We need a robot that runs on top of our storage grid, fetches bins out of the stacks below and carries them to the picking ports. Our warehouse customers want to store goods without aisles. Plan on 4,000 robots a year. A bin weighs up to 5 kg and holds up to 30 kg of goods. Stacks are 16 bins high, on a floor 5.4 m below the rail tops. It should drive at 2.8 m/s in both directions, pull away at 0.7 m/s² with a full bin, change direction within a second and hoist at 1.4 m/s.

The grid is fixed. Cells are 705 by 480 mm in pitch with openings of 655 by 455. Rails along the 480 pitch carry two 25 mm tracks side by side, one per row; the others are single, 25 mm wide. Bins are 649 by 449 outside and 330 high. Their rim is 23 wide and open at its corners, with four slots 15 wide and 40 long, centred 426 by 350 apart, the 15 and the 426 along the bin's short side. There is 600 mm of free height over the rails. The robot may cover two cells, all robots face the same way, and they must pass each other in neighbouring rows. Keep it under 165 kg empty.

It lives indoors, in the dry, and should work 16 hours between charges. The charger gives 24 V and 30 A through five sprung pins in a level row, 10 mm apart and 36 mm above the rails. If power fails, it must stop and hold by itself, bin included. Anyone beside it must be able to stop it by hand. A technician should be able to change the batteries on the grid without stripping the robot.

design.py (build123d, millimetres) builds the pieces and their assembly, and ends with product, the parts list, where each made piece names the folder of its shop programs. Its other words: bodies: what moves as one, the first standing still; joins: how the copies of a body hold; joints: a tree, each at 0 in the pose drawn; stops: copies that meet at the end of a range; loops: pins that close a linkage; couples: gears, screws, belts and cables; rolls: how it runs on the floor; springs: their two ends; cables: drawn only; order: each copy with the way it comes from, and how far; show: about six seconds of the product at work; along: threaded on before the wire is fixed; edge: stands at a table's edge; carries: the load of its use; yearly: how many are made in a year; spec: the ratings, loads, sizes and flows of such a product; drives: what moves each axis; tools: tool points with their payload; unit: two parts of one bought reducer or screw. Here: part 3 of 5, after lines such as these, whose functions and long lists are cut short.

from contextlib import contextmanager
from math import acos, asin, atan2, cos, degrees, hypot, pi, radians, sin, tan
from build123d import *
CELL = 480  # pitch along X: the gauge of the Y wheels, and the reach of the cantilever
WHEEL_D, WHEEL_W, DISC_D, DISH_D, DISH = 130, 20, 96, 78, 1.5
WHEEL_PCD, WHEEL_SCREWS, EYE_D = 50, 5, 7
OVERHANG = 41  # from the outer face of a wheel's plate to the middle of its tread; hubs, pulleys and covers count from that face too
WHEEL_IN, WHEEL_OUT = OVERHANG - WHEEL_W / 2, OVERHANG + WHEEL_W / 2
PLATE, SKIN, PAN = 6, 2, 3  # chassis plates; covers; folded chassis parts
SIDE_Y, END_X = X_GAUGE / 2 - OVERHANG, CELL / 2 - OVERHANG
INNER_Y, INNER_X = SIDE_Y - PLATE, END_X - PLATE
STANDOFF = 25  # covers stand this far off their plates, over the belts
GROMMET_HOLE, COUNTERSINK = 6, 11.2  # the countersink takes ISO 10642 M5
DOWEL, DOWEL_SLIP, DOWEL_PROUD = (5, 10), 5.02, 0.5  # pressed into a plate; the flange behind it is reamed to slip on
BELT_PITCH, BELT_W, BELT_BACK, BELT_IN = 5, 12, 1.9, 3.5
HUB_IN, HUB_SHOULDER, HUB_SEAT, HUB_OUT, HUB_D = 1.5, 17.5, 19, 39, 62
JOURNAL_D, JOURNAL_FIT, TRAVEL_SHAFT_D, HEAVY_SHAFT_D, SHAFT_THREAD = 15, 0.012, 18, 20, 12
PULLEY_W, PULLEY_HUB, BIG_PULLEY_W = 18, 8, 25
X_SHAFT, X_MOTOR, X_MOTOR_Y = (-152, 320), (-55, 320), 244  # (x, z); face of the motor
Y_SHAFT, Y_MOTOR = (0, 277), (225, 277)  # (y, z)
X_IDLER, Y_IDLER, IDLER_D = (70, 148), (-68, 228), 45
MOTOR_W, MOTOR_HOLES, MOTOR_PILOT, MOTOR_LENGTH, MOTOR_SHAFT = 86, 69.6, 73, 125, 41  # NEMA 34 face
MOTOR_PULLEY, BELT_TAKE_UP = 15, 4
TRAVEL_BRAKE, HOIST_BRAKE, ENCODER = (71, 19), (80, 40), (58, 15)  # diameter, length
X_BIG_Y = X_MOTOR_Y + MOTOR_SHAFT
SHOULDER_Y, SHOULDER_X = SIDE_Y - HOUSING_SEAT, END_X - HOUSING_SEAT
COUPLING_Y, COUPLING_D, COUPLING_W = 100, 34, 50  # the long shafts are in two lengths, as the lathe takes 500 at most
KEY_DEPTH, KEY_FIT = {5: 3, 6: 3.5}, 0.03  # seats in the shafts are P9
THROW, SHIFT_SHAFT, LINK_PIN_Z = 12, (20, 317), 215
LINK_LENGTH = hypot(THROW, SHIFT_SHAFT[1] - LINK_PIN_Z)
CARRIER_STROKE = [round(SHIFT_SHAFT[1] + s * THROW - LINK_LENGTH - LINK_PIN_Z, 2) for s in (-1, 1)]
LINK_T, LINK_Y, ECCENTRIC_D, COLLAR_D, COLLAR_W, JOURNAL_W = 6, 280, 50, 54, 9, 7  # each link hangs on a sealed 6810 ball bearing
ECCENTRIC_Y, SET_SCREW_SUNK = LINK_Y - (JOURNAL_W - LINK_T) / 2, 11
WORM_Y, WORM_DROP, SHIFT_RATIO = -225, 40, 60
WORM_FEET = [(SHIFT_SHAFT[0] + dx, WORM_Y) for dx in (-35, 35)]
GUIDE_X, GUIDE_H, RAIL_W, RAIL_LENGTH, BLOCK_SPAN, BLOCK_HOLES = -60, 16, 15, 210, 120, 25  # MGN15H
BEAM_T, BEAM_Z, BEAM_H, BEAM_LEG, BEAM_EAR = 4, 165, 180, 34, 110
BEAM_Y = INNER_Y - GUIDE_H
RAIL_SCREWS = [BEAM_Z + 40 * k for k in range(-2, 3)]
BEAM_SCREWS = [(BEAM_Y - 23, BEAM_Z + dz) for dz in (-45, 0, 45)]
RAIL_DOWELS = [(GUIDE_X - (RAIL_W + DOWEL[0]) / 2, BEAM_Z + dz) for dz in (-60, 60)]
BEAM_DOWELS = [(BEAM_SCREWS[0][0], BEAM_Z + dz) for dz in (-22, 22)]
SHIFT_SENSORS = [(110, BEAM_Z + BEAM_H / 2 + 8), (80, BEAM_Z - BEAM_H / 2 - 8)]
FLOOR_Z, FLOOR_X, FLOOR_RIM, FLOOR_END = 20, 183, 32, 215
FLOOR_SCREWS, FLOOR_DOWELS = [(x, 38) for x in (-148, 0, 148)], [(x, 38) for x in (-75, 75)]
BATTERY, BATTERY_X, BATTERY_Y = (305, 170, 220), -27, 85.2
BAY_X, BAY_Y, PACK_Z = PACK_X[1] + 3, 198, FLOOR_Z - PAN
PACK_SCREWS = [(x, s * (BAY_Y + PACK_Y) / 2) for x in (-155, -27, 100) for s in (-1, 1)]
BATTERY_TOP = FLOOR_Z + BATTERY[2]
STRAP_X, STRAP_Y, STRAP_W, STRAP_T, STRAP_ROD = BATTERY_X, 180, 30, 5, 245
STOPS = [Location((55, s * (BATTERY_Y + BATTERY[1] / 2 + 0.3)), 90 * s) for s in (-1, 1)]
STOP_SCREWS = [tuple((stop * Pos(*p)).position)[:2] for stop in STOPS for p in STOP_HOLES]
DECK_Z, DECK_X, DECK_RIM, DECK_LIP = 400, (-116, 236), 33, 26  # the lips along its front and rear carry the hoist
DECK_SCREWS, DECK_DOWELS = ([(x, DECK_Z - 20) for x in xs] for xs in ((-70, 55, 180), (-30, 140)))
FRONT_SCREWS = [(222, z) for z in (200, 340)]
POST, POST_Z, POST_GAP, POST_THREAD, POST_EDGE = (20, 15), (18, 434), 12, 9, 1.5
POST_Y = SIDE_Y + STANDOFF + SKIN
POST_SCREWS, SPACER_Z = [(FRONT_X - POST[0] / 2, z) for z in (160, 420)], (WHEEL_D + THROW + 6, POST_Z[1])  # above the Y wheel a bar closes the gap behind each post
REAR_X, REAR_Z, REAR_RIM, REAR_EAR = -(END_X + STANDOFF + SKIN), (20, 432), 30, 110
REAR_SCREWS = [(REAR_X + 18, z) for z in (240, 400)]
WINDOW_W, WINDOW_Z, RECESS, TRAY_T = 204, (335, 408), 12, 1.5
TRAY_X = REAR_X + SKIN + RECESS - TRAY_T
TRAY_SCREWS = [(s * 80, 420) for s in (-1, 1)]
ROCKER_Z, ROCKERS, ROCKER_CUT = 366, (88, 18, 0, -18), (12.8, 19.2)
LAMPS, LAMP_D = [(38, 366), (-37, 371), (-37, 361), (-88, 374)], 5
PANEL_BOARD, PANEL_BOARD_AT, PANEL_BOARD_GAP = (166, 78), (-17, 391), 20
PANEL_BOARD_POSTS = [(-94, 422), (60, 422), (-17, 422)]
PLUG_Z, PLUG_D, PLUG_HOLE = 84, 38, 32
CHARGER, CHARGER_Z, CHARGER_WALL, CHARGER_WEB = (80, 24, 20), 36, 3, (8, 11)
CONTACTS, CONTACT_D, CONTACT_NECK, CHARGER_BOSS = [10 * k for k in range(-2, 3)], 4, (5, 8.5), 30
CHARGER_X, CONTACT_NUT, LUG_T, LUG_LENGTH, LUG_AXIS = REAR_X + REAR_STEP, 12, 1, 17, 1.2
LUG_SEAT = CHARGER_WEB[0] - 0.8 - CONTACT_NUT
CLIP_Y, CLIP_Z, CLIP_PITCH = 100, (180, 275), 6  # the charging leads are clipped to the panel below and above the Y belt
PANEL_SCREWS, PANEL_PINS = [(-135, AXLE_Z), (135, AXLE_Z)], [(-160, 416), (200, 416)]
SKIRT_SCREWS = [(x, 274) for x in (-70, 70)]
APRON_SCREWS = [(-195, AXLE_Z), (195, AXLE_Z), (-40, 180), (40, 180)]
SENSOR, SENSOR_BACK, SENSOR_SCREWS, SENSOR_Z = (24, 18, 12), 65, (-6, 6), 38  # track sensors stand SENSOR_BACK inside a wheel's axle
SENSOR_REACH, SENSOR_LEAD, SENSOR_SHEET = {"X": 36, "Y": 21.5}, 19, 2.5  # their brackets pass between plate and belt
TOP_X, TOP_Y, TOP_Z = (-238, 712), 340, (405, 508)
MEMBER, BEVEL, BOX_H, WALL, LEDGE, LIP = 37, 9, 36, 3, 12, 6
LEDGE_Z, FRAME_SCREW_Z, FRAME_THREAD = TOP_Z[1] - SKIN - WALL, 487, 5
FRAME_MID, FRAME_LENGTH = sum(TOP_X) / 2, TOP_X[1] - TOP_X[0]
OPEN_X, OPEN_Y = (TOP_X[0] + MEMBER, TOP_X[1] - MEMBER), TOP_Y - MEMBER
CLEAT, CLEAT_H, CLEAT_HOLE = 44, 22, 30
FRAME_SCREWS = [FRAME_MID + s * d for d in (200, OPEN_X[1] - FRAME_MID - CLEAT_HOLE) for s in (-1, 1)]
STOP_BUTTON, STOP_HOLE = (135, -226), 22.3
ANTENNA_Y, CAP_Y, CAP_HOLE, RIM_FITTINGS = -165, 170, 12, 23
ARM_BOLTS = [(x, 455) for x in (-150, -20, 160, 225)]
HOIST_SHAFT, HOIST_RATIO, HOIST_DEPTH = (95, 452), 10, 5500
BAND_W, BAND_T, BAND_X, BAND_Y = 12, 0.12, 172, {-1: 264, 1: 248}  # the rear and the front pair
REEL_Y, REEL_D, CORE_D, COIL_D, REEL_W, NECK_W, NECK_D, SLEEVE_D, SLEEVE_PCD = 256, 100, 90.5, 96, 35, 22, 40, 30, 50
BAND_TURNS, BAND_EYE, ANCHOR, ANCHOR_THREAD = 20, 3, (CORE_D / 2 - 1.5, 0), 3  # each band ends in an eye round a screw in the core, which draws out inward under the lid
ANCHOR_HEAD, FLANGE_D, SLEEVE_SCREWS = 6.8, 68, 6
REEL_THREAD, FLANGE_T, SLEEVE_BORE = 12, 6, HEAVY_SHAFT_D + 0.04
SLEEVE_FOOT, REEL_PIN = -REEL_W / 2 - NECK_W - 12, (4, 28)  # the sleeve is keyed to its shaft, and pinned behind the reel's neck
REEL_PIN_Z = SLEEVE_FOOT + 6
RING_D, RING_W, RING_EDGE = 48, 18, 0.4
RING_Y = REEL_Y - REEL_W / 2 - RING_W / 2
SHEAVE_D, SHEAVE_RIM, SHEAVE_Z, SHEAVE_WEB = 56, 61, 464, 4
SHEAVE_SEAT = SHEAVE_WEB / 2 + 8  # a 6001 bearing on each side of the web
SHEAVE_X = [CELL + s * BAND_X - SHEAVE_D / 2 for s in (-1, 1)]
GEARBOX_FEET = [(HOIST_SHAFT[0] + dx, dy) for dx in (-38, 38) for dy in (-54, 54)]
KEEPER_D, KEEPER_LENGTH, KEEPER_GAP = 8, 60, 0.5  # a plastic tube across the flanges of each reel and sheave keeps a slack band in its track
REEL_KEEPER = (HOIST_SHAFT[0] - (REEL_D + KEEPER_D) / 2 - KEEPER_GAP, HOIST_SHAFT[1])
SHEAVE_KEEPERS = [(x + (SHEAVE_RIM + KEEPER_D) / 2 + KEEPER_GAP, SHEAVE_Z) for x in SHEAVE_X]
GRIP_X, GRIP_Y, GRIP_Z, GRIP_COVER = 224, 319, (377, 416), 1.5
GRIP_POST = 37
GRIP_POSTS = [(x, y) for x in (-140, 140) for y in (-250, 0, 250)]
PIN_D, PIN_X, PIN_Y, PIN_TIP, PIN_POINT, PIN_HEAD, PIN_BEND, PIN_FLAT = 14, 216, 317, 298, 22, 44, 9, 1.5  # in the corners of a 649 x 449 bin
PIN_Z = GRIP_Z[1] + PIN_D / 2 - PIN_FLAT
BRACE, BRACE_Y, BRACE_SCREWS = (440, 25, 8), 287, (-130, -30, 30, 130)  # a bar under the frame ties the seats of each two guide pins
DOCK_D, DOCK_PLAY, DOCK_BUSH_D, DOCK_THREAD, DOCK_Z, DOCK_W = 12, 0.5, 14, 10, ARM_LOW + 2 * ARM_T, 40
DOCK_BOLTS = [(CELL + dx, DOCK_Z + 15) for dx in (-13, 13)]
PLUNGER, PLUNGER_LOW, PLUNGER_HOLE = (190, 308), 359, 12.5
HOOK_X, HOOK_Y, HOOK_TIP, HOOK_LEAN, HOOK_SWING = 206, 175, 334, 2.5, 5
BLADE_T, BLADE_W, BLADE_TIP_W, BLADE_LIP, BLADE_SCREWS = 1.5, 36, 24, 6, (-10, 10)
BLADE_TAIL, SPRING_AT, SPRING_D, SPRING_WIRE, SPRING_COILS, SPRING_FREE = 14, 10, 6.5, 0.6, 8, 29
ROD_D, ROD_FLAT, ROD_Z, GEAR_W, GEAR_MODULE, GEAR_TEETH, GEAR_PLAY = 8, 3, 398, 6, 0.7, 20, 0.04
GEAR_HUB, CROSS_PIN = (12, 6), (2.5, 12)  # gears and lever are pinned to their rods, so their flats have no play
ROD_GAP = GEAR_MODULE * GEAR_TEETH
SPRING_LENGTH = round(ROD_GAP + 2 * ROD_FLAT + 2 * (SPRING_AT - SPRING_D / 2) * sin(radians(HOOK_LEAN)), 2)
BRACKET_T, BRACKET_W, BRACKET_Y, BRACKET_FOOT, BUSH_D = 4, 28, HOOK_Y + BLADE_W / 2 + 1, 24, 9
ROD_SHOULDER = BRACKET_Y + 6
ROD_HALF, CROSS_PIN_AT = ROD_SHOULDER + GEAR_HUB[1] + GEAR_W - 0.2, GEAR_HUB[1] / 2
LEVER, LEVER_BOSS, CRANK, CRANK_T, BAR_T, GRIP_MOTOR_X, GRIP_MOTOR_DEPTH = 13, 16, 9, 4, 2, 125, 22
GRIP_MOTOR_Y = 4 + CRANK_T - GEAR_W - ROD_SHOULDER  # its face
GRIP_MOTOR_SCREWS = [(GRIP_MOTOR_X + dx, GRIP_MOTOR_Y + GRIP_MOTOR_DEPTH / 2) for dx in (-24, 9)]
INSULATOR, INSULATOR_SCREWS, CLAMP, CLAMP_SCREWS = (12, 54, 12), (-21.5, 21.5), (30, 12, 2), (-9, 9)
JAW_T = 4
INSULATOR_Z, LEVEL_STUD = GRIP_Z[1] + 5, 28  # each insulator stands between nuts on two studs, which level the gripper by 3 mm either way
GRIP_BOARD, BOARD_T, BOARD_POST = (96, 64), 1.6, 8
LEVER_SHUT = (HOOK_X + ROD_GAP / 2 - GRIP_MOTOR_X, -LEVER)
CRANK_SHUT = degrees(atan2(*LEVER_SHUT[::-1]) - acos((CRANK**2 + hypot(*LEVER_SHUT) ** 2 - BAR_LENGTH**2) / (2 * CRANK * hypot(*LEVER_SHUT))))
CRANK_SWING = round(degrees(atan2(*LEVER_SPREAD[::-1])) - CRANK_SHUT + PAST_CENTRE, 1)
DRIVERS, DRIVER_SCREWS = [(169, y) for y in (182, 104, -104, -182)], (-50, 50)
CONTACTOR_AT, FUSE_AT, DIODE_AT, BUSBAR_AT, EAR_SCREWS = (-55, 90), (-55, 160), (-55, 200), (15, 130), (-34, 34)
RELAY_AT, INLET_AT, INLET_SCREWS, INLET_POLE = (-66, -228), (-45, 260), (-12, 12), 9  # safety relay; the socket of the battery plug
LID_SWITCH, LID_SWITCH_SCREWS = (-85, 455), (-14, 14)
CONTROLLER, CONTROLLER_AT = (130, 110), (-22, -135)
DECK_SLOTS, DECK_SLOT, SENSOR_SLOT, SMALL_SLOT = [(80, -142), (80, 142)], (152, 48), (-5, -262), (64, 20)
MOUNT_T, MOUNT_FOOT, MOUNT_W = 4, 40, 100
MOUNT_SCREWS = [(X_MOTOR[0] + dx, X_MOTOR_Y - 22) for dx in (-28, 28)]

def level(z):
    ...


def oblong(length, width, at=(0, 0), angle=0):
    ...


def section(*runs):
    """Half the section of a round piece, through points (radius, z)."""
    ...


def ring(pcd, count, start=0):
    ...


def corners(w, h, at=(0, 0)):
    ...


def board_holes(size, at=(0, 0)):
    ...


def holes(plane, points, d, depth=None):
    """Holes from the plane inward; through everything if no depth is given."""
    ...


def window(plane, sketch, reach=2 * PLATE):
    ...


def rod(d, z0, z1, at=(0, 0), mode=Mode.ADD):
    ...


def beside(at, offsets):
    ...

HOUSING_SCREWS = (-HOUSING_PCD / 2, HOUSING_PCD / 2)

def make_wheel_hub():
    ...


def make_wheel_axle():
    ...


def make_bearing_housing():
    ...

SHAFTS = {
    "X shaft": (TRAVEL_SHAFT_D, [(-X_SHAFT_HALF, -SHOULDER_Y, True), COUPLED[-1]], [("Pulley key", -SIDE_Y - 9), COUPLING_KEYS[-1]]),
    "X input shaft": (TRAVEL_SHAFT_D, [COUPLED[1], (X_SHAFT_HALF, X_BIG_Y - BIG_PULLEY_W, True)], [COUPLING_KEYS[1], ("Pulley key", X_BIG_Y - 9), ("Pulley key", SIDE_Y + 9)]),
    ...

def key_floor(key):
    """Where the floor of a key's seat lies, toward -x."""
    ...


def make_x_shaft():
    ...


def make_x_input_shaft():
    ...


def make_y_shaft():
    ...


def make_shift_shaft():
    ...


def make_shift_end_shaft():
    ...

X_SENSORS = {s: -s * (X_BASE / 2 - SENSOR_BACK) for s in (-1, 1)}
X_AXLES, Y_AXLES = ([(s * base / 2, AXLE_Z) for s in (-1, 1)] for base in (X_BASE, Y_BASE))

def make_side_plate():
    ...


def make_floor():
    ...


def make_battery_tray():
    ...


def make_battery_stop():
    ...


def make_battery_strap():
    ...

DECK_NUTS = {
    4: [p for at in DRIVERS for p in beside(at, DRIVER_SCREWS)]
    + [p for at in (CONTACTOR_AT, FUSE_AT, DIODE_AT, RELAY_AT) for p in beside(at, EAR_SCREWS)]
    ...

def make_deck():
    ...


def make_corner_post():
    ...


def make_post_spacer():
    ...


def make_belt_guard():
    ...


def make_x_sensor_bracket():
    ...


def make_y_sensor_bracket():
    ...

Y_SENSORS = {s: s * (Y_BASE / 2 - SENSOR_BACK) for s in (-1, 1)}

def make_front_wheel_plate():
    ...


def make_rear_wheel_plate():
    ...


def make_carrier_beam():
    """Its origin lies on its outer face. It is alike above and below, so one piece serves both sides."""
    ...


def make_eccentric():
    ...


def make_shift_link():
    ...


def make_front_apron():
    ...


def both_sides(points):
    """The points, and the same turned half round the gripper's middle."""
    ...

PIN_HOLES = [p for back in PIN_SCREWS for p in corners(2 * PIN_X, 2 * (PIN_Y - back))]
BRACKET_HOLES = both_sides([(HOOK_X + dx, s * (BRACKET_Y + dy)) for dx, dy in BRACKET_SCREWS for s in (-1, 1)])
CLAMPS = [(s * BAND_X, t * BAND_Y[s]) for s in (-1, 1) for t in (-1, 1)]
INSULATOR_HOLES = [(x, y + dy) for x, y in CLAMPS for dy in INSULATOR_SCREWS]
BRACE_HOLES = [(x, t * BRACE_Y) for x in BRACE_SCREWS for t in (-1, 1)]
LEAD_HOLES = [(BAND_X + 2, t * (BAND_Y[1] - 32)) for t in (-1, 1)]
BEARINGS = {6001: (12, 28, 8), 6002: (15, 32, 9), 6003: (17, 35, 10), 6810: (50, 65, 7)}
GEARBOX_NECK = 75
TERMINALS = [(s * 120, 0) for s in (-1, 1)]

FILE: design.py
def make_light_pipe():
    with BuildPart() as part:
        revolve(section([(0, 1.6), (1.8, 1.4), (3.2, 0.6), (3.2, 0), (LAMP_D / 2 + 0.04, 0), (LAMP_D / 2 + 0.04, -3), (LAMP_D / 2 - 0.2, -3.5), (LAMP_D / 2 - 0.2, 2 - PANEL_BOARD_GAP), (0, 2 - PANEL_BOARD_GAP)]), Axis.Z)
    return part.part


def make_plug(d, hole, wall):
    r = hole / 2
    barb = [(r - 0.05, 0), (r - 0.05, -wall - 0.1), (r + 0.35, -wall - 0.1), (r - 0.5, -wall - 3), (r - 1, -wall - 3), (r - 1, 0)]
    with BuildPart() as part:
        revolve(section([(0, 2.5), (d / 2 - 2, 2), (d / 2, 0.8), (d / 2, 0)], barb, [(0, 0)]), Axis.Z)
    return part.part


def make_grommet(wall):
    with BuildPart() as part:
        rod(GROMMET_HOLE + 2.4, -wall - 1.2, 1.2)
        rod(GROMMET_HOLE + 3, -wall, 0, mode=Mode.SUBTRACT)
        rod(GROMMET_HOLE, -wall, 0)
        holes(Plane.XY, [(0, 0)], 3)
    return part.part


def make_edge_guard(length, width):
    with BuildPart() as part:
        extrude(level(-PAN) * oblong(length, width), amount=PAN)
        for z in (-PAN - 1, 0):
            extrude(level(z) * oblong(length + 3, width + 3), amount=1)
        window(Plane.XY, oblong(length - 2, width - 2))
    return part.part


def make_antenna():
    with BuildPart() as part:
        revolve(section([(0, 26), (2.4, 26), (3, 25), (3.5, 5), (5.5, 4), (5.5, 0), (3, 0), (3, -8), (0, -8)]), Axis.Z)
    return part.part


def make_stop_base():
    with BuildPart() as part:
        revolve(section([(8.05, 21), (17, 21), (18, 20), (18.5, 12), (28, 2), (29, 0), (11, 0), (11, -14), (10.5, -14), (10.5, -40), (0, -40), (0, 4), (8.05, 4)]), Axis.Z)
    return part.part


def make_stop_button():
    with BuildPart() as part:
        revolve(section([(0, 37), (15.5, 36, 3), (15.5, 24), (8, 24), (8, 8), (0, 8)]), Axis.Z)
    return part.part


# ======== Where each copy goes, in the order of assembly

PLACES, BODIES, JOINS, STEPS = {}, {"chassis": []}, [], [[]]
UP, DOWN, AHEAD, BACK = (0, 0, 1), (0, 0, -1), (1, 0, 0), (-1, 0, 0)
SIDES = (1, -1)
HERE = Location()
FLIP = Rot(180, 0, 0)


def pose(at, z, x=None):
    return Plane(origin=at, z_dir=z, x_dir=x or ((0, 1, 0) if abs(z[0]) > 0.9 else AHEAD)).location


def side(s, y, points, out=1):
    """Places on side s of the robot, y from its middle, that point outward (or inward)."""
    return [pose((x, s * y, z), (0, s * out, 0)) for x, z in points]


def end(s, x, points, out=1):
    return [pose((s * x, y, z), (s * out, 0, 0)) for y, z in points]


def above(z, points, frame=HERE):
    return [frame * Pos(x, y, z) for x, y in points]


def below(z, points, frame=HERE):
    return [frame * Pos(x, y, z) * FLIP for x, y in points]


def lifted(places, z):
    return [p * Pos(0, 0, z) for p in places]


def turned(places):
    return [p * FLIP for p in places]


def direction(place, way=UP):
    return [round(v, 4) + 0 for v in (place * Pos(*way)).position - place.position]


def copy(piece, place, body):
    PLACES.setdefault(piece, []).append(place)
    BODIES.setdefault(body, []).append(name := f"{piece}-{len(PLACES[piece])}")
    return name


def fit(piece, places, body="chassis", way=None, travel=30, on=None, by="press", **how):
    """Puts copies in, along their own Z axis unless way says otherwise; each is joined to the copy named by on."""
    names = []
    for place in places if isinstance(places, list) else [places]:
        names.append(copy(piece, place, body))
        step = how or {"from": list(way or direction(place)), "travel": travel}
        if len(names) > 1 and not how and all(STEPS[-1][-1][k] == v for k, v in step.items()):
            STEPS[-1][-1]["put"].append(names[-1])
        else:
            STEPS[-1].append({"put": names[-1:], **step})
        if on:
            JOINS.append([names[-1], on, by])
    return names if isinstance(places, list) else names[0]


def unit(parts, way, travel=40):
    """Puts in the parts (piece, place, body) of one bought unit."""
    names = [copy(*part) for part in parts]
    STEPS[-1].append({"put": names, "from": list(way), "travel": travel})
    return names


@contextmanager
def group(name, way=None, travel=0, **how):
    """What is fitted inside is built on the bench, and then put in as one."""
    STEPS.append([])
    yield
    steps = STEPS.pop()
    steps[0] = {"put": steps[0]["put"]}
    STEPS[0].append({"group": name, "steps": steps})
    STEPS[-1].append({"put": [f"@{name}"], **(how or {"from": list(way), "travel": travel})})


def bearing(size, place, shaft=None, housing=None):
    """shaft and housing are (copy, body); a ring whose seat comes later is joined then."""
    rings = unit([(f"Bearing {size} inner", place, shaft[1]), (f"Bearing {size} outer", place, housing[1])], direction(place))
    JOINS.extend([ring_, seat[0], "press"] for ring_, seat in zip(rings, (shaft, housing)))


def dowels(places, plate, body="chassis"):
    """Pressed in from the plate's outer face."""
    fit("Dowel", lifted(places, DOWEL_PROUD - DOWEL[1]), body, on=plate)


def dowel_pair(places, plate, body="chassis"):
    """A round pin, and a diamond pin whose lands lie across the line between the two."""
    first, second = lifted(places, DOWEL_PROUD - DOWEL[1])
    fit("Dowel", first, body, on=plate)
    fit("Diamond pin", pose(second.position, direction(second), tuple(second.position - first.position)), body, on=plate)


def keepers(places):
    fit("Band keeper", places)
    fit("Cap screw M4x65", lifted(places, KEEPER_LENGTH), travel=70)


def shaft_end(place, body):
    fit("End washer", place, body)
    fit("Button screw M6x12", place * Pos(0, 0, 2), body)


def housing(place, body="chassis"):
    name = fit("Bearing housing", place, body, way=direction(place, DOWN))
    fit("Button screw M5x12", above(0, beside((0, 0), HOUSING_SCREWS), place), body)
    return name


def key(name, index, axis, body):
    """A key comes along the shaft from its nearer end, and is tapped into its seat."""
    _, (low, high), keys = SHAFTS[name]
    piece, z = keys[index]
    path = [[round(8 * v, 3) for v in direction(axis, BACK)], [round(60 * v, 3) for v in direction(axis, UP if 2 * z > low[0] + high[0] else DOWN)]]
    fit(piece, axis * pose((key_floor(piece), 0, z), BACK, UP), body, on=f"{name}-{len(PLACES[name])}", path=path)


def coupled(long, short, axis, body):
    """The two lengths of a shaft in their coupling."""
    first = fit(long, axis, body)
    key(long, -1, axis, body)
    coupling = fit("Coupling", axis * Pos(0, 0, COUPLING_Y), body, on=first, by="clamp")
    with group(short, Y_AXIS, 30):
        fit(short, axis, body, on=coupling, by="clamp")
        key(short, 0, axis, body)


def under_lid(piece, places, travel, way=None):
    """What comes down through the open top, and then moves sideways to its place."""
    return [fit(piece, place, path=[[round(travel * v, 3) for v in way or direction(place)], [0, 0, 60]]) for place in places]


JOINTS, LOOPS, SPRINGS, WHEELS, IDLERS, SEATS = [], [], [], {}, {}, {}


def hinge(name, on, place, axis, **more):
    JOINTS.append({"name": name, "type": "hinge", "on": on, "moves": name, "at": [round(v, 3) for v in place.position], "axis": list(axis), **more})
    return name


def wheel_hub(name, place, on, axis):
    """A stub axle screwed to its plate, and the hub on it."""
    hinge(name, on, place * Pos(0, 0, OVERHANG), axis)
    axle = fit("Wheel axle", place, on)
    fit("Axle washer", place * Pos(0, 0, -PLATE) * FLIP, on)
    fit("Cap screw M8x16", place * Pos(0, 0, -PLATE - 4) * FLIP, on)
    with group(f"{name} hub", direction(place), 45):
        hub = fit("Wheel hub", place, name)
        pulley = fit("Wheel pulley", place, name, way=direction(place, DOWN), on=hub)
    for z in (HUB_SEAT, HUB_SEAT + BEARINGS[6003][2]):
        bearing(6003, place * Pos(0, 0, z), (axle, on), (hub, name))
    shaft_end(place * Pos(0, 0, HUB_OUT), on)
    WHEELS[name] = {"place": place, "pulley": pulley}


def idler(name, place, on, axis):
    hinge(name, on, place * Pos(0, 0, BELT_IN + BELT_W / 2), axis)
    IDLERS[name] = unit([("Idler stud", place, on), ("Idler roller", place * Pos(0, 0, 2.5), name)], direction(place))[1]
    fit("Washer M8", place * Pos(0, 0, -PLATE) * FLIP, on)
    fit("Nut M8", place * Pos(0, 0, -PLATE - 1.6) * FLIP, on)


def travel_motor(name, place, on, axis, plate):
    hinge(name, on, place, axis)
    tail = [("Travel brake", place * Pos(0, 0, -MOTOR_LENGTH), on), ("Travel encoder", place * Pos(0, 0, -MOTOR_LENGTH - TRAVEL_BRAKE[1]), on)]
    unit([("Travel motor", place, on), ("Travel rotor", place, name), *tail], direction(place, DOWN), 45)
    fit("Cap screw M5x12", above(plate, corners(MOTOR_HOLES, MOTOR_HOLES), place), on)
    fit("Motor pulley", place * Pos(0, 0, MOTOR_PULLEY), name)
    fit("Set screw M4x6", place * pose((13, 0, MOTOR_PULLEY + 4.5), AHEAD), name)


def big_pulley(place, body, travel):
    fit("Big pulley", place, body, way=direction(place, DOWN if travel < 0 else UP), travel=abs(travel))
    fit("Set screw M5x10", place * pose((JOURNAL_D / 2 + 10, 0, BIG_PULLEY_W - PULLEY_HUB / 2), AHEAD), body)


def track_sensor(set_, place, body):
    """place lies on the plate's outer face at the floor's level; its +y points outward."""
    fit(f"{set_} sensor bracket", place, body, way=direction(place, (0, 1, 0)))
    fit("Button screw M4x8", [place * pose((x, SENSOR_SHEET, SENSOR_Z - FLOOR_Z), (0, 1, 0)) for x in SENSOR_SCREWS], body)
    seat = place * Pos(0, SENSOR_REACH[set_] - SENSOR[1] / 2 + 2, 0)
    fit("Track sensor", seat, body, way=DOWN)
    fit("Cap screw M3x12", below(3.2 - SENSOR[2], beside((0, 0), (-7, 7)), seat), body)


Y_AXIS = (0, 1, 0)
X_SHAFT_AT, SHIFT_AT = (pose((x, 0, z), Y_AXIS) for x, z in (X_SHAFT, SHIFT_SHAFT))
HOIST_AT = pose((HOIST_SHAFT[0], 0, HOIST_SHAFT[1]), Y_AXIS, UP)
Y_SHAFT_AT = pose((0, *Y_SHAFT), AHEAD)
ECCENTRIC_AT = (SHIFT_SHAFT[0] - THROW, SHIFT_SHAFT[1])
WORM_AT = Pos(SHIFT_SHAFT[0], WORM_Y, SHIFT_SHAFT[1])
HOIST_MOTOR_AT = pose((HOIST_SHAFT[0] - GEARBOX_NECK, 0, HOIST_SHAFT[1]), AHEAD)
HOIST_TURN = round(degrees(HOIST_DEPTH / (COIL_D / 2)))  # the coils shrink from 96 to 91.5 across and take 2% more turns; their radius is taken as constant
CONTROLLER_Z, PANEL_BOARD_X = DECK_Z - PAN + 12, TRAY_X + PANEL_BOARD_GAP + BOARD_T
GRIP, CEILING, GRIP_BOARD_Z = Pos(CELL, 0, 0), GRIP_Z[1] - SKIN, GRIP_Z[1] - BOARD_POST


def side_plate(s):
    """A side plate with its bearing housings, corner post, wheel hubs and idler."""
    plate = fit("Side plate", Pos(0, s * (SIDE_Y - PLATE / 2), 0))
    dowel_pair(side(s, SIDE_Y, FLOOR_DOWELS), plate)
    if s > 0:
        dowels(side(s, SIDE_Y, RAIL_DOWELS), plate)
    SEATS[s] = [housing(place) for place in side(s, SIDE_Y, [X_SHAFT, SHIFT_SHAFT])]
    for k, place in enumerate(side(s, SIDE_Y, X_AXLES)):
        wheel_hub(f"x wheel {k + 2 - s}", place, "chassis", Y_AXIS)
    idler(f"x idler {(3 - s) // 2}", side(s, SIDE_Y, [X_IDLER])[0], "chassis", Y_AXIS)
    fit("Post spacer", Location((POST_SCREWS[0][0], s * SIDE_Y, sum(SPACER_Z) / 2), (0, 0, 90 - 90 * s)), way=(0, s, 0))
    fit("Corner post", Location((POST_SCREWS[0][0], s * (SIDE_Y + POST_GAP), sum(POST_Z) / 2), (0, 0, 90 - 90 * s)), way=(0, s, 0))
    fit("Cap screw M5x25", side(s, INNER_Y, POST_SCREWS, -1))
    track_sensor("X", Location((X_SENSORS[s], s * SIDE_Y, FLOOR_Z), (0, 0, 90 - 90 * s)), "chassis")


def shift_link(s):
    name = f"link {(3 - s) // 2}"
    place = pose((ECCENTRIC_AT[0], s * LINK_Y, ECCENTRIC_AT[1]), (0, s, 0), (THROW, 0, LINK_PIN_Z - SHIFT_SHAFT[1]))
    hinge(name, "shift", place * Pos(0, 0, LINK_T / 2), Y_AXIS)
    with group(name, (0, s, 0), 30):
        link = fit("Shift link", place, name)
        bearing(6810, place * Pos(0, 0, ECCENTRIC_Y - LINK_Y), (f"Eccentric-{(3 - s) // 2}", "shift"), (link, name))
        fit("Link bush", place * Pos(LINK_LENGTH, 0, 0), name, on=link)
    LOOPS.append({"between": [name, "carrier"], "at": [SHIFT_SHAFT[0], s * (LINK_Y + LINK_T / 2), LINK_PIN_Z], "axis": list(Y_AXIS)})


X_LENGTHS, SHIFT_LENGTHS = {-1: "X shaft", 1: "X input shaft"}, {-1: "Shift shaft", 1: "Shift end shaft"}


def shaft_bearings(s):
    for at, lengths, body, seat in zip((X_SHAFT, SHIFT_SHAFT), (X_LENGTHS, SHIFT_LENGTHS), ("x shaft", "shift"), SEATS[s]):
        bearing(6002, side(s, SHOULDER_Y, [at])[0], (f"{lengths[s]}-1", body), (seat, "chassis"))


def fit_floor():
    """The floor, and the left side plate on it."""
    floor = fit("Floor", HERE)
    for s in SIDES:
        fit("Clinch nut M5", side(s, INNER_Y - PAN, FLOOR_SCREWS, -1), on=floor)
    fit("Clinch nut M5", above(FLOOR_Z + PAN, both_sides(SKIRT_SCREWS)), on=floor)
    fit("Clinch nut M6", above(FLOOR_Z + PAN, PACK_SCREWS), on=floor)
    with group("left side", Y_AXIS, 60):
        side_plate(1)
    fit("Cap screw M5x12", side(1, SIDE_Y, FLOOR_SCREWS))


def carrier_beam(t):
    with group(f"beam {(3 - t) // 2}", BACK, 30):
        beam = fit("Carrier beam", Location((0, t * BEAM_Y, BEAM_Z), (90 - 90 * t, 0, 0)), "carrier")
        fit("Clinch nut M5", [p for u in SIDES for p in end(u, INNER_X - BEAM_T, [(t * y, z) for y, z in BEAM_SCREWS], -1)], "carrier", on=beam)
        fit("Clinch nut M8", side(t, BEAM_Y - BEAM_T, [(SHIFT_SHAFT[0], LINK_PIN_Z)], -1), "carrier", on=beam)
        rail = pose((GUIDE_X, t * INNER_Y, BEAM_Z), (0, -t, 0), UP)
        blocks = [rail * Pos(u * BLOCK_SPAN / 2, 0, 0) for u in SIDES]
        unit([("Guide rail", rail, "chassis"), *(("Guide block", p, "carrier") for p in blocks)], (0, t, 0))
        fit("Cap screw M3x8", [p for b in blocks for p in above(GUIDE_H + BEAM_T, corners(BLOCK_HOLES, BLOCK_HOLES), b)], "carrier")


def fit_carrier():
    """The carrier with the whole Y drive; with its wheels down, the body is lifted off the X rails."""
    JOINTS.append({"name": "carrier", "type": "slide", "on": "chassis", "moves": "carrier", "at": [GUIDE_X, INNER_Y - 7, BEAM_Z], "axis": list(UP), "range": CARRIER_STROKE})
    hinge("shift", "chassis", SHIFT_AT, Y_AXIS, range=[-90, 90])
    hinge("y shaft", "carrier", Y_SHAFT_AT, AHEAD)
    with group("carrier", path=[[0, -11.5, 0], [0, 0, 480]]):
        seats = {}
        for s, plate in zip(SIDES, ("Front wheel plate", "Rear wheel plate")):
            fit(plate, Pos(s * (END_X - PLATE / 2), 0, 0), "carrier", way=(s, 0, 0))
            dowel_pair(end(s, END_X, BEAM_DOWELS), f"{plate}-1", "carrier")
            seats[s] = housing(end(s, END_X, [Y_SHAFT])[0], "carrier")
            for k, place in enumerate(end(s, END_X, Y_AXLES)):
                wheel_hub(f"y wheel {k + 2 - s}", place, "carrier", AHEAD)
            idler(f"y idler {(3 - s) // 2}", end(s, END_X, [Y_IDLER])[0], "carrier", AHEAD)
            track_sensor("Y", Location((s * END_X, Y_SENSORS[s], FLOOR_Z), (0, 0, -90 * s)), "carrier")
            for t in SIDES:
                if s > 0:
                    carrier_beam(t)
                fit("Button screw M5x12", end(s, END_X, [(t * y, z) for y, z in BEAM_SCREWS]), "carrier")
        travel_motor("y rotor", end(1, INNER_X, [Y_MOTOR])[0], "carrier", AHEAD, PLATE)
        bearing(6002, end(-1, SHOULDER_X, [Y_SHAFT])[0], ("Y shaft-1", "y shaft"), (seats[-1], "carrier"))
        fit("Y shaft", Y_SHAFT_AT, "y shaft", travel=480)
        bearing(6002, end(1, SHOULDER_X, [Y_SHAFT])[0], ("Y shaft-1", "y shaft"), (seats[1], "carrier"))
        for s in SIDES:
            key("Y shaft", (1 + s) // 2, Y_SHAFT_AT, "y shaft")
            fit("Drive pulley", end(s, END_X, [Y_SHAFT]), "y shaft", travel=50)
            fit("Y wheel belt", pose((s * (END_X + BELT_IN + BELT_W / 2) - BELT_W / 2, 0, 0), AHEAD), "carrier", in_place="threaded")
        shaft_end(end(-1, END_X + PULLEY_W, [Y_SHAFT])[0], "y shaft")
        key("Y shaft", 2, Y_SHAFT_AT, "y shaft")
        big_pulley(end(1, END_X + PULLEY_W, [Y_SHAFT])[0], "y shaft", 30)
        fit("Y motor belt", pose((END_X + PULLEY_W + 2.5, 0, 0), AHEAD), "carrier", in_place="threaded")
        fit("Cover standoff", end(1, END_X, APRON_SCREWS), "carrier")
        fit("Front apron", HERE, "carrier", way=AHEAD)
        fit("Button screw M4x8", end(1, END_X + STANDOFF + SKIN, APRON_SCREWS), "carrier")
    fit("Button screw M4x12", side(1, SIDE_Y, [(GUIDE_X, z) for z in RAIL_SCREWS]))


def fit_batteries():
    """The pack goes in last, from below, borne by a lift. Its six screws face down, so it cannot yet be changed on the grid."""
    rods, cells = [(STRAP_X, s * STRAP_Y) for s in SIDES], {}
    with group("battery pack", DOWN, 280):
        tray = fit("Battery tray", HERE)
        fit("Clinch nut M5", below(PACK_Z, STOP_SCREWS), on=tray)
        fit("Clinch nut M6", below(PACK_Z, rods), on=tray)
        fit("Battery stop", lifted(STOPS, FLOOR_Z))
        fit("Button screw M5x8", above(FLOOR_Z + PAN, STOP_SCREWS))
        fit("Strap rod", above(PACK_Z - 5 + STRAP_ROD, rods))
        fit("Nut M6", above(FLOOR_Z, rods), travel=250)
        for s in SIDES:
            cells[s] = fit("Battery", Location((BATTERY_X, s * BATTERY_Y, FLOOR_Z)), travel=250)
        fit("Battery strap", Pos(STRAP_X, 0, BATTERY_TOP))
        fit("Washer M6", above(BATTERY_TOP + STRAP_T, rods))
        fit("Lock nut M6", above(BATTERY_TOP + STRAP_T + 1.6, rods))
        for s in SIDES:
            for x, _ in TERMINALS:
                fit("Pole fuse" if s > 0 > x else "Pole clamp", Pos(BATTERY_X + x, s * BATTERY_Y, BATTERY_TOP), on=cells[s], by="clamp")
    fit("Button screw M6x12", below(PACK_Z, PACK_SCREWS))


def fit_shafts():
    """The X shaft and the shift shaft, then the right side plate over their ends."""
    hinge("x shaft", "chassis", X_SHAFT_AT, Y_AXIS)
    hinge("shift rotor", "chassis", WORM_AT * Pos(0, 0, -WORM_DROP), AHEAD)
    shaft_bearings(1)
    with group("x shaft", path=[[0, -32, 0], [0, 0, 220]]):
        coupled(*X_LENGTHS.values(), X_SHAFT_AT, "x shaft")
        key("X input shaft", 1, X_SHAFT_AT, "x shaft")
        big_pulley(side(1, X_BIG_Y, [X_SHAFT], -1)[0], "x shaft", -70)
    fit("X motor belt", pose((0, X_BIG_Y - 2.5, 0), (0, -1, 0)), in_place="threaded")
    link_seats = [side(s, BEAM_Y, [(SHIFT_SHAFT[0], LINK_PIN_Z)])[0] for s in SIDES]
    fit("Washer M8", link_seats, "carrier")
    # The links are pressed on at the bench; the shaft goes in with them swung up, and then they are pinned to the carrier.
    with group("shift shaft", turn={"at": [SHIFT_SHAFT[0], 0, SHIFT_SHAFT[1]], "axis": list(Y_AXIS), "angle": -75}, path=[[0, -11.9, 0], [0, 0, 330]]):
        coupled(*SHIFT_LENGTHS.values(), SHIFT_AT, "shift")
        key("Shift shaft", 1, SHIFT_AT, "shift")
        unit([("Shift motor", WORM_AT, "chassis"), ("Shift output", SHIFT_AT * Pos(0, 0, WORM_Y), "shift"), ("Shift rotor", WORM_AT * pose((0, 0, -WORM_DROP), AHEAD), "shift rotor"), ("Shift brake", WORM_AT * pose((-50, 0, -WORM_DROP), AHEAD), "chassis")], (0, -1, 0), 120)
        for s in SIDES:
            key(SHIFT_LENGTHS[s], (1 + s) // 2, SHIFT_AT, "shift")
            place = side(s, ECCENTRIC_Y, [ECCENTRIC_AT])[0]
            fit("Eccentric", place, "shift")
            fit("Set screw M5x16", place * pose((THROW - HEAVY_SHAFT_D / 2 - 6 + KEY_DEPTH[6] - 16, 0, -COLLAR_W / 2), BACK), "shift", travel=35)
            shift_link(s)
    fit("Link pin", lifted(link_seats, 1.6), "carrier")
    with group("right side", (0, -1, 0), 60):
        side_plate(-1)
        fit("Shift sensor", side(-1, SIDE_Y, SHIFT_SENSORS), travel=40)
        fit("Sensor nut", side(-1, SIDE_Y, SHIFT_SENSORS) + side(-1, INNER_Y, SHIFT_SENSORS, -1))
    fit("Cap screw M5x12", side(-1, SIDE_Y, FLOOR_SCREWS))
    fit("Button screw M4x12", side(-1, SIDE_Y, [(GUIDE_X, z) for z in RAIL_SCREWS]))
    shaft_bearings(-1)
    for s in SIDES:
        key(X_LENGTHS[s], 1 + s, X_SHAFT_AT, "x shaft")
        fit("Drive pulley", side(s, SIDE_Y, [X_SHAFT]), "x shaft")
        shaft_end(side(s, SIDE_Y + PULLEY_W, [X_SHAFT])[0], "x shaft")
        shaft_end(side(s, SIDE_Y, [SHIFT_SHAFT])[0], "shift")
        fit("X wheel belt", pose((0, s * (SIDE_Y + BELT_IN + BELT_W / 2) + BELT_W / 2, 0), (0, -1, 0)), in_place="threaded")


def fit_deck():
    """The deck with the X motor and the electrics."""
    fit("Worm box spacer", above(SHIFT_SHAFT[1] + WORM_DROP, WORM_FEET))
    with group("deck", UP, 220):
        deck = fit("Deck", HERE)
        fit("Clinch nut M5", [p for s in SIDES for p in side(s, INNER_Y - PAN, DECK_SCREWS, -1)], on=deck)
        for m, points in DECK_NUTS.items():
            fit(f"Clinch nut M{m}", below(DECK_Z - PAN, points), on=deck)
        fit("Deck standoff", above(DECK_Z - PAN, board_holes(CONTROLLER, CONTROLLER_AT)), way=DOWN, on=deck)
        fit("Long edge guard", [Location((*at, DECK_Z), (0, 0, 90)) for at in DECK_SLOTS])
        fit("Short edge guard", Pos(*SENSOR_SLOT, DECK_Z))
        with group("x motor", DOWN, 30):
            mount = fit("Motor mount", Pos(X_MOTOR[0], X_MOTOR_Y, X_MOTOR[1]))
            fit("Clinch nut M6", below(DECK_Z - PAN - MOUNT_T, MOUNT_SCREWS), on=mount)
            travel_motor("x rotor", side(1, X_MOTOR_Y, [X_MOTOR])[0], "chassis", Y_AXIS, MOUNT_T)
        fit("Washer M6", above(DECK_Z, MOUNT_SCREWS))
        fit("Cap screw M6x16", above(DECK_Z + 1.6, MOUNT_SCREWS))
        fit("Motor driver", above(DECK_Z, DRIVERS))
        fit("Contactor", Pos(*CONTACTOR_AT, DECK_Z))
        fit("Fuse box", Pos(*FUSE_AT, DECK_Z))
        fit("Charge diode", Pos(*DIODE_AT, DECK_Z))
        fit("Safety relay", Pos(*RELAY_AT, DECK_Z))
        unit([(half, Pos(*INLET_AT, DECK_Z), "chassis") for half in ("Battery socket", "Battery plug")], UP)
        fit("Supply block", Location((*BUSBAR_AT, DECK_Z), (0, 0, 90)))
        for place in above(DECK_Z, [(HOIST_SHAFT[0], s * RING_Y) for s in SIDES]):
            unit([("Brush holder", place, "chassis"), ("Brush", place, "chassis")], UP)
        fit("Cap screw M4x10", above(DECK_Z + PAN, DECK_NUTS[4]), travel=50)
        fit("Controller board", Pos(*CONTROLLER_AT, CONTROLLER_Z))
        fit("Button screw M3x6", above(CONTROLLER_Z + BOARD_T, board_holes(CONTROLLER, CONTROLLER_AT)))
    for k, s in enumerate(SIDES, 1):
        dowel_pair(side(s, SIDE_Y, DECK_DOWELS), f"Side plate-{k}")
    fit("Cap screw M5x12", [p for s in SIDES for p in side(s, SIDE_Y, DECK_SCREWS)])
    fit("Cap screw M6x55", above(DECK_Z, WORM_FEET), travel=60)
    fit("Lid switch", side(-1, INNER_Y, [LID_SWITCH], -1))
    fit("Button screw M4x8", side(-1, INNER_Y - PAN, beside(LID_SWITCH, LID_SWITCH_SCREWS), -1))


def switch_tray():
    with group("switch tray", AHEAD, 30):
        tray = fit("Switch tray", HERE)
        fit("Tray standoff", end(-1, -TRAY_X - TRAY_T, TRAY_SCREWS), way=AHEAD, on=tray)
        fit("Panel standoff", end(-1, -TRAY_X, PANEL_BOARD_POSTS, -1), way=BACK, on=tray)
        rockers = [pose((TRAY_X, y, ROCKER_Z), BACK, UP) for y in ROCKERS]
        fit("Main switch", rockers[0], on=tray, by="snap")
        fit("Rocker switch", rockers[1:], on=tray, by="snap")
        lamps = end(-1, -TRAY_X, LAMPS)
        fit("Fault lamp", lamps[0], on=tray)
        fit("Status lamp", lamps[1:], on=tray)
        fit("Panel board", pose((PANEL_BOARD_X, *PANEL_BOARD_AT), BACK, (0, -1, 0)), way=AHEAD)
        fit("Button screw M3x6", end(-1, -PANEL_BOARD_X, PANEL_BOARD_POSTS, -1))
    fit("Button screw M4x8", end(-1, -REAR_X, TRAY_SCREWS))


def fit_walls():
    with group("front wall", AHEAD, 60):
        wall = fit("Front wall", HERE)
        fit("Clinch nut M5", [p for s in SIDES for p in side(s, INNER_Y - PAN, FRONT_SCREWS, -1)], on=wall)
    fit("Cap screw M5x12", [p for s in SIDES for p in side(s, SIDE_Y, FRONT_SCREWS)], travel=45)
    with group("rear panel", BACK, 60):
        rear = fit("Rear panel", HERE)
        fit("Clinch nut M5", [p for s in SIDES for p in side(s, INNER_Y - SKIN, REAR_SCREWS, -1)], on=rear)
        fit("Rear plug", end(-1, -REAR_X, [(0, PLUG_Z)]), on=rear, by="snap")
        charger = end(-1, -CHARGER_X, [(0, CHARGER_Z)])[0]
        with group("charging block", BACK, 30):
            socket = fit("Charging block", charger)
            fit("Charging contact", above(0, beside((0, 0), CONTACTS), charger), on=socket)
            fit("Washer M4", below(CHARGER_WEB[0], beside((0, 0), CONTACTS), charger))
            fit("Contact nut", below(LUG_SEAT + CONTACT_NUT, beside((0, 0), CONTACTS), charger))
        fit("Tapping screw", below(-SKIN, beside((0, 0), (-CHARGER_BOSS, CHARGER_BOSS)), charger))
        fit("Ring terminal", below(LUG_SEAT, beside((0, 0), CONTACTS[1:4]), charger))
        fit("Thin nut M4", below(LUG_SEAT - LUG_T, beside((0, 0), CONTACTS[1:4]), charger))
        fit("Cable clip", end(-1, -REAR_X - SKIN, [(CLIP_Y, z) for z in CLIP_Z], -1), on=rear, by="glue")
        switch_tray()
    fit("Cap screw M5x12", [p for s in SIDES for p in side(s, SIDE_Y, REAR_SCREWS)])

def fit_hoist():
    """The hoist drops into the side plates as one."""
    hinge("hoist", "chassis", HOIST_AT, Y_AXIS, range=[0, HOIST_TURN])
    hinge("hoist rotor", "chassis", HOIST_MOTOR_AT, AHEAD)
    with group("hoist", UP, 120):
        gearbox = [("Hoist gearbox", Pos(HOIST_SHAFT[0], 0, HOIST_SHAFT[1]), "chassis"), ("Hoist output", HOIST_AT, "hoist")]
        motor = [("Hoist motor", HOIST_MOTOR_AT, "chassis"), ("Hoist rotor", HOIST_MOTOR_AT, "hoist rotor")]
        tail = [("Hoist brake", HOIST_MOTOR_AT * Pos(0, 0, -MOTOR_LENGTH), "chassis"), ("Hoist encoder", HOIST_MOTOR_AT * Pos(0, 0, -MOTOR_LENGTH - HOIST_BRAKE[1]), "chassis")]
        unit(gearbox + motor + tail, UP)
        for s in SIDES:
            half = pose(HOIST_AT.position, (0, s, 0), UP)
            with group(f"hoist shaft {(3 - s) // 2}", (0, s, 0), 60):
                shaft_ = fit("Hoist shaft", half, "hoist")
                key("Hoist shaft", 0, half, "hoist")
            key("Hoist shaft", 1, half, "hoist")
            place = pose((HOIST_SHAFT[0], s * REEL_Y, HOIST_SHAFT[1]), (0, s, 0), UP)
            with group(f"reel {(3 - s) // 2}", (0, s, 0), 100):
                reel = fit("Reel", place, "hoist")
                fit("Slip ring", place * Pos(0, 0, -REEL_W / 2 - RING_W), "hoist", way=(0, -s, 0), on=reel)
                fit("Reel sleeve", place, "hoist", travel=80)
                fit("Washer M5", above(REEL_W / 2 + FLANGE_T, ring(SLEEVE_PCD, SLEEVE_SCREWS), place), "hoist")
                fit("Button screw M5x16", above(REEL_W / 2 + FLANGE_T + 1, ring(SLEEVE_PCD, SLEEVE_SCREWS), place), "hoist")
            fit("Reel pin", place * pose((0, -REEL_PIN[1] / 2, REEL_PIN_Z), Y_AXIS), "hoist", travel=35, on=shaft_)
            seat = fit("Bearing housing", side(s, SIDE_Y, [HOIST_SHAFT])[0])
            bearing(6002, side(s, SHOULDER_Y, [HOIST_SHAFT])[0], (shaft_, "hoist"), (seat, "chassis"))
            shaft_end(side(s, SIDE_Y, [HOIST_SHAFT])[0], "hoist")
    fit("Button screw M5x12", [p for s in SIDES for p in side(s, SIDE_Y, beside(HOIST_SHAFT, HOUSING_SCREWS))])
    fit("Cap screw M6x16", above(DECK_Z + 8, GEARBOX_FEET), travel=100)
    for s in SIDES:  # the bands go on, and are changed, with the hoist in place
        fit("Countersunk screw M3x35", pose((HOIST_SHAFT[0], s * (REEL_Y - REEL_W / 2), HOIST_SHAFT[1] + ANCHOR[0]), (0, -s, 0)), "hoist", travel=45)
        for t, piece in zip(SIDES, ("Band", "Rear band")):
            fit(piece, HOIST_AT * Pos(0, 0, s * BAND_Y[t] - BAND_W / 2), "hoist", in_place="wound")
        keepers(side(s, INNER_Y, [REEL_KEEPER], -1))


def fit_top():
    """Arms, side panels, top frame and sheaves."""
    stubs, sheaves = {}, [(x, SHEAVE_Z) for x in SHEAVE_X]
    for s, hand in zip(SIDES, ("Left", "Right")):
        fit(f"{hand} arm", HERE, way=(0, s, 0))
        fit("Button screw M6x20", side(s, OPEN_Y, ARM_BOLTS))
        fit("Lock nut M6", side(s, INNER_Y, ARM_BOLTS, -1), travel=15)
        stubs[s] = fit("Sheave axle", side(s, REEL_Y, sheaves), way=(0, -s, 0))
        fit("Sheave washer", side(s, OPEN_Y, sheaves))
        fit("Button screw M5x12", side(s, OPEN_Y + 2, sheaves))
        with group(f"dock {(3 - s) // 2}", (0, -s, 0), 30):
            fit("Dock bracket", Location((CELL, s * SIDE_Y, DOCK_Z), (0, 0, -90 * s)))
            fit("Dock pin", pin := Pos(CELL, s * BRACE_Y, DOCK_Z), way=DOWN)
            fit("Sheave washer", pin * Pos(0, 0, PAN))
            fit("Button screw M5x12", pin * Pos(0, 0, PAN + 2))
        fit("Button screw M5x16", side(s, SIDE_Y - PAN, DOCK_BOLTS, -1))
        fit("Lock nut M5", side(s, OPEN_Y, DOCK_BOLTS))
        fit("Cover standoff", side(s, SIDE_Y, PANEL_SCREWS + PANEL_PINS))
        fit(f"{hand} panel", HERE, way=(0, s, 0), travel=60)
        fit("Button screw M4x8", side(s, POST_Y, PANEL_SCREWS))
        fit("Panel pin", side(s, POST_Y - SKIN, PANEL_PINS))
        fit("Belt guard", Rot(0, 0, 90 - 90 * s), way=(0, s, 0))
        fit("Button screw M5x8", below(FLOOR_Z - SKIN, [(s * x, s * y) for x, y in SKIRT_SCREWS]))
        fit("Side member", Location((FRAME_MID, s * TOP_Y, 0), (0, 0, 90 + 90 * s)), way=(0, s, 0), travel=60)
        under_lid("Cap screw M5x12", side(s, SIDE_Y, [(x, FRAME_SCREW_Z) for x in FRAME_SCREWS[:2]], -1), 23)
    fit("Front member", Location((TOP_X[1], 0, 0), (0, 0, 90)), way=AHEAD, travel=60)
    with group("rear member", BACK, 60):
        rear = fit("Rear member", Location((TOP_X[0], 0, 0), (0, 0, -90)))
        fit("Antenna grommet", below(TOP_Z[1] - BOX_H, [(TOP_X[0] + RIM_FITTINGS, ANTENNA_Y)]))
    for k, (x, s) in enumerate([(OPEN_X[0], -1), (OPEN_X[1], -1), (OPEN_X[1], 1), (OPEN_X[0], 1)]):
        place = Location((x, s * SIDE_Y, FRAME_SCREW_Z), (0, 0, 90 * k))
        under_lid("Frame cleat", [place], 14, direction(place, (1, 1, 0)))
        under_lid("Cap screw M5x12", [place * pose((CLEAT_HOLE, PAN, 0), Y_AXIS), place * pose((PAN, CLEAT_HOLE, 0), AHEAD)], 23)
    fit("Antenna", Pos(TOP_X[0] + RIM_FITTINGS, ANTENNA_Y, TOP_Z[1]))
    fit("Frame cap", Pos(TOP_X[0] + RIM_FITTINGS, CAP_Y, TOP_Z[1]), on=rear, by="snap")
    for s in SIDES:
        for k, place in enumerate(side(s, REEL_Y, sheaves)):
            name = hinge(f"sheave {k + 2 - s}", "chassis", place, Y_AXIS)
            with group(name, (0, -s, 0), 45):
                sheave = fit("Sheave", place, name)
                bearing(6001, place * Pos(0, 0, SHEAVE_WEB / 2), (stubs[s][k], "chassis"), (sheave, name))
                fit("Sheave spacer", place * Pos(0, 0, SHEAVE_WEB / 2) * FLIP)
                bearing(6001, place * Pos(0, 0, -SHEAVE_WEB / 2) * FLIP, (stubs[s][k], "chassis"), (sheave, name))
            fit("Sheave washer", place * Pos(0, 0, -SHEAVE_SEAT) * FLIP)
            fit("Button screw M5x12", place * Pos(0, 0, -SHEAVE_SEAT - 2) * FLIP)
        keepers(side(s, SIDE_Y, SHEAVE_KEEPERS, -1))


def fit_wheels():
    for name, wheel in WHEELS.items():
        with group(name, direction(wheel["place"]), 30):
            core = fit("Wheel disc", wheel["place"], name)
            wheel["tyre"] = fit("Tyre", wheel["place"], name, on=core, by="overmould")
        fit("Countersunk screw M5x20", above(WHEEL_OUT - DISH, ring(WHEEL_PCD, WHEEL_SCREWS), wheel["place"]), name)


def cross_pin(place, body, through):
    pin = fit("Cross pin", place * pose((-CROSS_PIN[1] / 2, 0, 0), AHEAD), body, travel=20)
    JOINS.extend([pin, name, "press"] for name in through)


def hook_set(n, s, half):
    """Two geared rods with two blades each, and the motor that spreads them through crank, bar and lever."""
    lean = lambda u: (u * cos(radians(HOOK_LEAN)), 0, -sin(radians(HOOK_LEAN)))
    rods = {u: half * pose((HOOK_X + u * ROD_GAP / 2, 0, ROD_Z), (0, u, 0), lean(u)) for u in SIDES}
    hooks = {u: hinge(f"{word} hooks {n}", "gripper", rods[u], (0, -s * u, 0), range=[0, HOOK_SWING]) for u, word in zip(SIDES, ("outer", "inner"))}
    bars = {}
    with group(f"hooks {n}", DOWN, 50):
        for t in SIDES:
            place = half * Location((HOOK_X, t * BRACKET_Y, ROD_Z), (0, 0, 90 - 90 * t))
            with group(f"bracket {2 * n - (1 + t) // 2}", direction(place, Y_AXIS), 30):
                bracket = fit("Hook bracket", place, "gripper")
                fit("Hook bush", [place * pose((u * ROD_GAP / 2, 0, 0), (0, -1, 0)) for u in SIDES], "gripper", on=bracket)
            for u in SIDES if t > 0 else ():
                bars[u] = fit("Hook rod", rods[u], hooks[u], way=(0, -s, 0))
        for u in SIDES:
            blades = [rods[u] * Pos(0, 0, t * HOOK_Y) for t in SIDES]
            fit("Outer blade" if u > 0 else "Inner blade", blades, hooks[u], way=direction(rods[u], AHEAD))
            fit("Button screw M3x6", [p * pose((ROD_FLAT + BLADE_T, 0, z), AHEAD) for p in blades for z in BLADE_SCREWS], hooks[u])
            gear = half * pose((HOOK_X + u * ROD_GAP / 2, ROD_SHOULDER, ROD_Z), Y_AXIS, lean(u))
            wheel = fit("Hook gear", gear, hooks[u])
            cross_pin(gear * Pos(0, 0, CROSS_PIN_AT), hooks[u], [wheel, bars[u]])
        lever = rods[1] * Pos(0, 0, -ROD_SHOULDER - GEAR_W)
        arm = fit("Hook lever", lever, hooks[1], way=(0, -s, 0))
        cross_pin(lever * Pos(0, 0, GEAR_W - CROSS_PIN_AT), hooks[1], [arm, bars[1]])
        for t in SIDES:
            seat = half * pose((HOOK_X + SPRING_LENGTH / 2, t * HOOK_Y, ROD_Z + SPRING_AT), BACK, UP)
            ends = [[hooks[u], [round(v, 2) for v in (seat * Pos(0, 0, z)).position]] for u, z in zip(SIDES, (0, SPRING_LENGTH))]
            SPRINGS.append({"copy": fit("Hook spring", seat, hooks[1], way=UP), "from": ends[0], "to": ends[1]})
        for u in SIDES:
            fit("Button screw M3x6", [rods[u] * pose((ROD_FLAT + BLADE_T, -SPRING_AT, t * HOOK_Y), AHEAD) for t in SIDES], hooks[u])
    fit("Button screw M4x6", above(GRIP_Z[1], BRACKET_HOLES[:4], half), "gripper")
    motor = half * pose((GRIP_MOTOR_X, GRIP_MOTOR_Y, ROD_Z), (0, -1, 0))
    crank = motor * Location((0, 0, 4), (0, 0, CRANK_SHUT))
    grip = hinge(f"grip {n}", "gripper", crank, (0, -s, 0), range=[0, CRANK_SWING])
    with group(grip, DOWN, 45):
        unit([("Gripper motor", motor, "gripper"), ("Gripper output", crank * Pos(0, 0, -4), grip)], UP)
        fit("Gripper crank", crank, grip)
        fit("Washer M3", crank * Pos(0, 0, CRANK_T), grip)
        fit("Button screw M3x6", crank * Pos(0, 0, CRANK_T + 0.5), grip)
    fit("Button screw M3x6", above(GRIP_Z[1], GRIP_MOTOR_SCREWS, half), "gripper")
    pins = [crank * Pos(CRANK, 0, CRANK_T), motor * Pos(*LEVER_SHUT, 4 + CRANK_T)]
    bar = pose(pins[0].position, (0, -s, 0), tuple(pins[1].position - pins[0].position)) * Pos(0, 0, 0.2)
    fit("Gripper bar", bar, hinge(f"bar {n}", grip, bar * Pos(0, 0, BAR_T / 2), (0, -s, 0)), travel=10)
    for pin, body in zip(pins, (grip, hooks[1])):
        fit("Bar pin", pin, body, travel=12)
    LOOPS.append({"between": [f"bar {n}", hooks[1]], "at": list((pins[1] * Pos(0, 0, 1.2)).position), "axis": list(Y_AXIS)})


def band_clamp(k, seat):
    face, screws = seat * pose((-JAW_T, 0, INSULATOR[2] / 2), AHEAD), beside((0, 0), CLAMP_SCREWS)
    studs = [(0, y) for y in INSULATOR_SCREWS]
    fit("Thin nut M4", below(0, studs, seat), "gripper", way=UP, travel=35)
    with group(f"clamp {k}", UP, 35):
        fit("Band jaw", face, "gripper")
        fit("Band clamp", face * Pos(0, 0, JAW_T), "gripper")
        fit("Washer M4", above(JAW_T + CLAMP[2], screws, face), "gripper")
        fit("Cap screw M4x25", above(JAW_T + CLAMP[2] + 0.8, screws, face), "gripper")
        fit("Band insulator", seat, "gripper", way=direction(face, DOWN))
        fit("Washer M4", below(-INSULATOR[0], screws, face), "gripper")
        fit("Lock nut M4", below(-INSULATOR[0] - 0.8, screws, face), "gripper")
    fit("Washer M4", above(INSULATOR[2], studs, seat), "gripper")
    fit("Lock nut M4", above(INSULATOR[2] + 0.8, studs, seat), "gripper")


def fit_gripper():
    """The gripper is built on the bench and clamped to the four bands; it hangs plumb under their middle."""
    JOINTS.append({"name": "lift", "type": "cord", "on": "chassis", "moves": "gripper", "at": [CELL, 0, SHEAVE_Z], "axis": list(DOWN), "range": [0, HOIST_DEPTH]})
    plungers, low = corners(2 * PLUNGER[0], 2 * PLUNGER[1]), GRIP_Z[1] - GRIP_POST - GRIP_COVER
    with group("gripper", DOWN, 150):
        frame = fit("Gripper frame", GRIP, "gripper")
        fit("Gripper standoff", below(GRIP_Z[1], GRIP_POSTS, GRIP), "gripper", way=UP, travel=45, on=frame)
        fit("Board standoff", below(GRIP_Z[1], board_holes(GRIP_BOARD), GRIP), "gripper", way=UP, on=frame)
        fit("Level stud", above(CEILING, INSULATOR_HOLES, GRIP), "gripper", way=DOWN, travel=45, on=frame)
        braces = fit("Gripper brace", [GRIP * Location((0, t * BRACE_Y, CEILING), (0, 0, 90 - 90 * t)) for t in SIDES], "gripper", way=DOWN, travel=45)
        fit("Button screw M4x8", above(GRIP_Z[1], BRACE_HOLES, GRIP), "gripper")
        for t, brace in zip(SIDES, braces):
            fit("Dock bush", GRIP * Pos(0, t * BRACE_Y, GRIP_Z[1]), "gripper", on=brace)
        fit("Guide pin", [GRIP * pose((s * PIN_X, t * PIN_Y, PIN_Z), UP, (0, -t, 0)) for s in SIDES for t in SIDES], "gripper", travel=140)
        fit("Button screw M4x16", below(CEILING - BRACE[2], PIN_HOLES, GRIP), "gripper", travel=45)
        for k, at in enumerate(CLAMPS, 1):
            band_clamp(k, GRIP * Location((*at, INSULATOR_Z), (0, 0, 180)))
        fit("Grommet", above(GRIP_Z[1], LEAD_HOLES, GRIP), "gripper")
        fit("Plunger switch", above(CEILING, plungers, GRIP), "gripper", way=DOWN, travel=70)
        fit("Plunger nut", above(GRIP_Z[1], plungers, GRIP), "gripper")
        hook_set(1, 1, GRIP)
        hook_set(2, -1, GRIP * Rot(0, 0, 180))
        fit("Gripper board", GRIP * Pos(0, 0, GRIP_BOARD_Z) * FLIP, "gripper")
        fit("Button screw M3x6", below(GRIP_BOARD_Z - BOARD_T, board_holes(GRIP_BOARD), GRIP), "gripper")
        fit("Gripper cover", GRIP * Pos(0, 0, low), "gripper", way=DOWN, travel=90)
        fit("Button screw M4x8", below(low, GRIP_POSTS, GRIP), "gripper")


def fit_lid():
    with group("lid", UP, 60):
        lid = fit("Lid", HERE)
        place = Pos(*STOP_BUTTON, TOP_Z[1])
        unit([("Stop base", place, "chassis"), ("Stop button", place, "chassis")], UP, 45)
        fit("Stop nut", place * Pos(0, 0, -SKIN) * FLIP, travel=45)
    JOINS.extend([lid, member, "rests"] for member in ("Side member-1", "Side member-2", "Front member-1", "Rear member-1"))


for stage in (fit_floor, fit_carrier, fit_shafts, fit_deck, fit_walls, fit_hoist, fit_top, fit_wheels, fit_gripper, fit_batteries, fit_lid):
    stage()


def copies(piece, part):
    return [place * part for place in PLACES[piece]]

if __name__ == "__main__":
    assembly = Compound(children=[
        *copies("Floor", make_floor()),  # Floor
        *copies("Battery tray", make_battery_tray()),  # Battery tray
        *copies("Battery stop", make_battery_stop()),  # Battery stop
        *copies("Side plate", make_side_plate()),  # Side plate
        *copies("Bearing housing", make_bearing_housing()),  # Bearing housing
        *copies("Wheel axle", make_wheel_axle()),  # Wheel axle
        *copies("Wheel hub", make_wheel_hub()),  # Wheel hub
        *copies("Corner post", make_corner_post()),  # Corner post
        *copies("Post spacer", make_post_spacer()),  # Post spacer
        *copies("X sensor bracket", make_x_sensor_bracket()),  # X sensor bracket
        *copies("Battery strap", make_battery_strap()),  # Battery strap
        *copies("Front wheel plate", make_front_wheel_plate()),  # Front wheel plate
        *copies("Y sensor bracket", make_y_sensor_bracket()),  # Y sensor bracket
        *copies("Carrier beam", make_carrier_beam()),  # Carrier beam
        *copies("Rear wheel plate", make_rear_wheel_plate()),  # Rear wheel plate
        *copies("Y shaft", make_y_shaft()),  # Y shaft
        *copies("Front apron", make_front_apron()),  # Front apron
        *copies("Shift link", make_shift_link()),  # Shift link
        *copies("X shaft", make_x_shaft()),  # X shaft
        *copies("X input shaft", make_x_input_shaft()),  # X input shaft
        *copies("Shift shaft", make_shift_shaft()),  # Shift shaft
        *copies("Shift end shaft", make_shift_end_shaft()),  # Shift end shaft
        *copies("Eccentric", make_eccentric()),  # Eccentric
        *copies("Belt guard", make_belt_guard()),  # Belt guard
        *copies("Deck", make_deck()),  # Deck
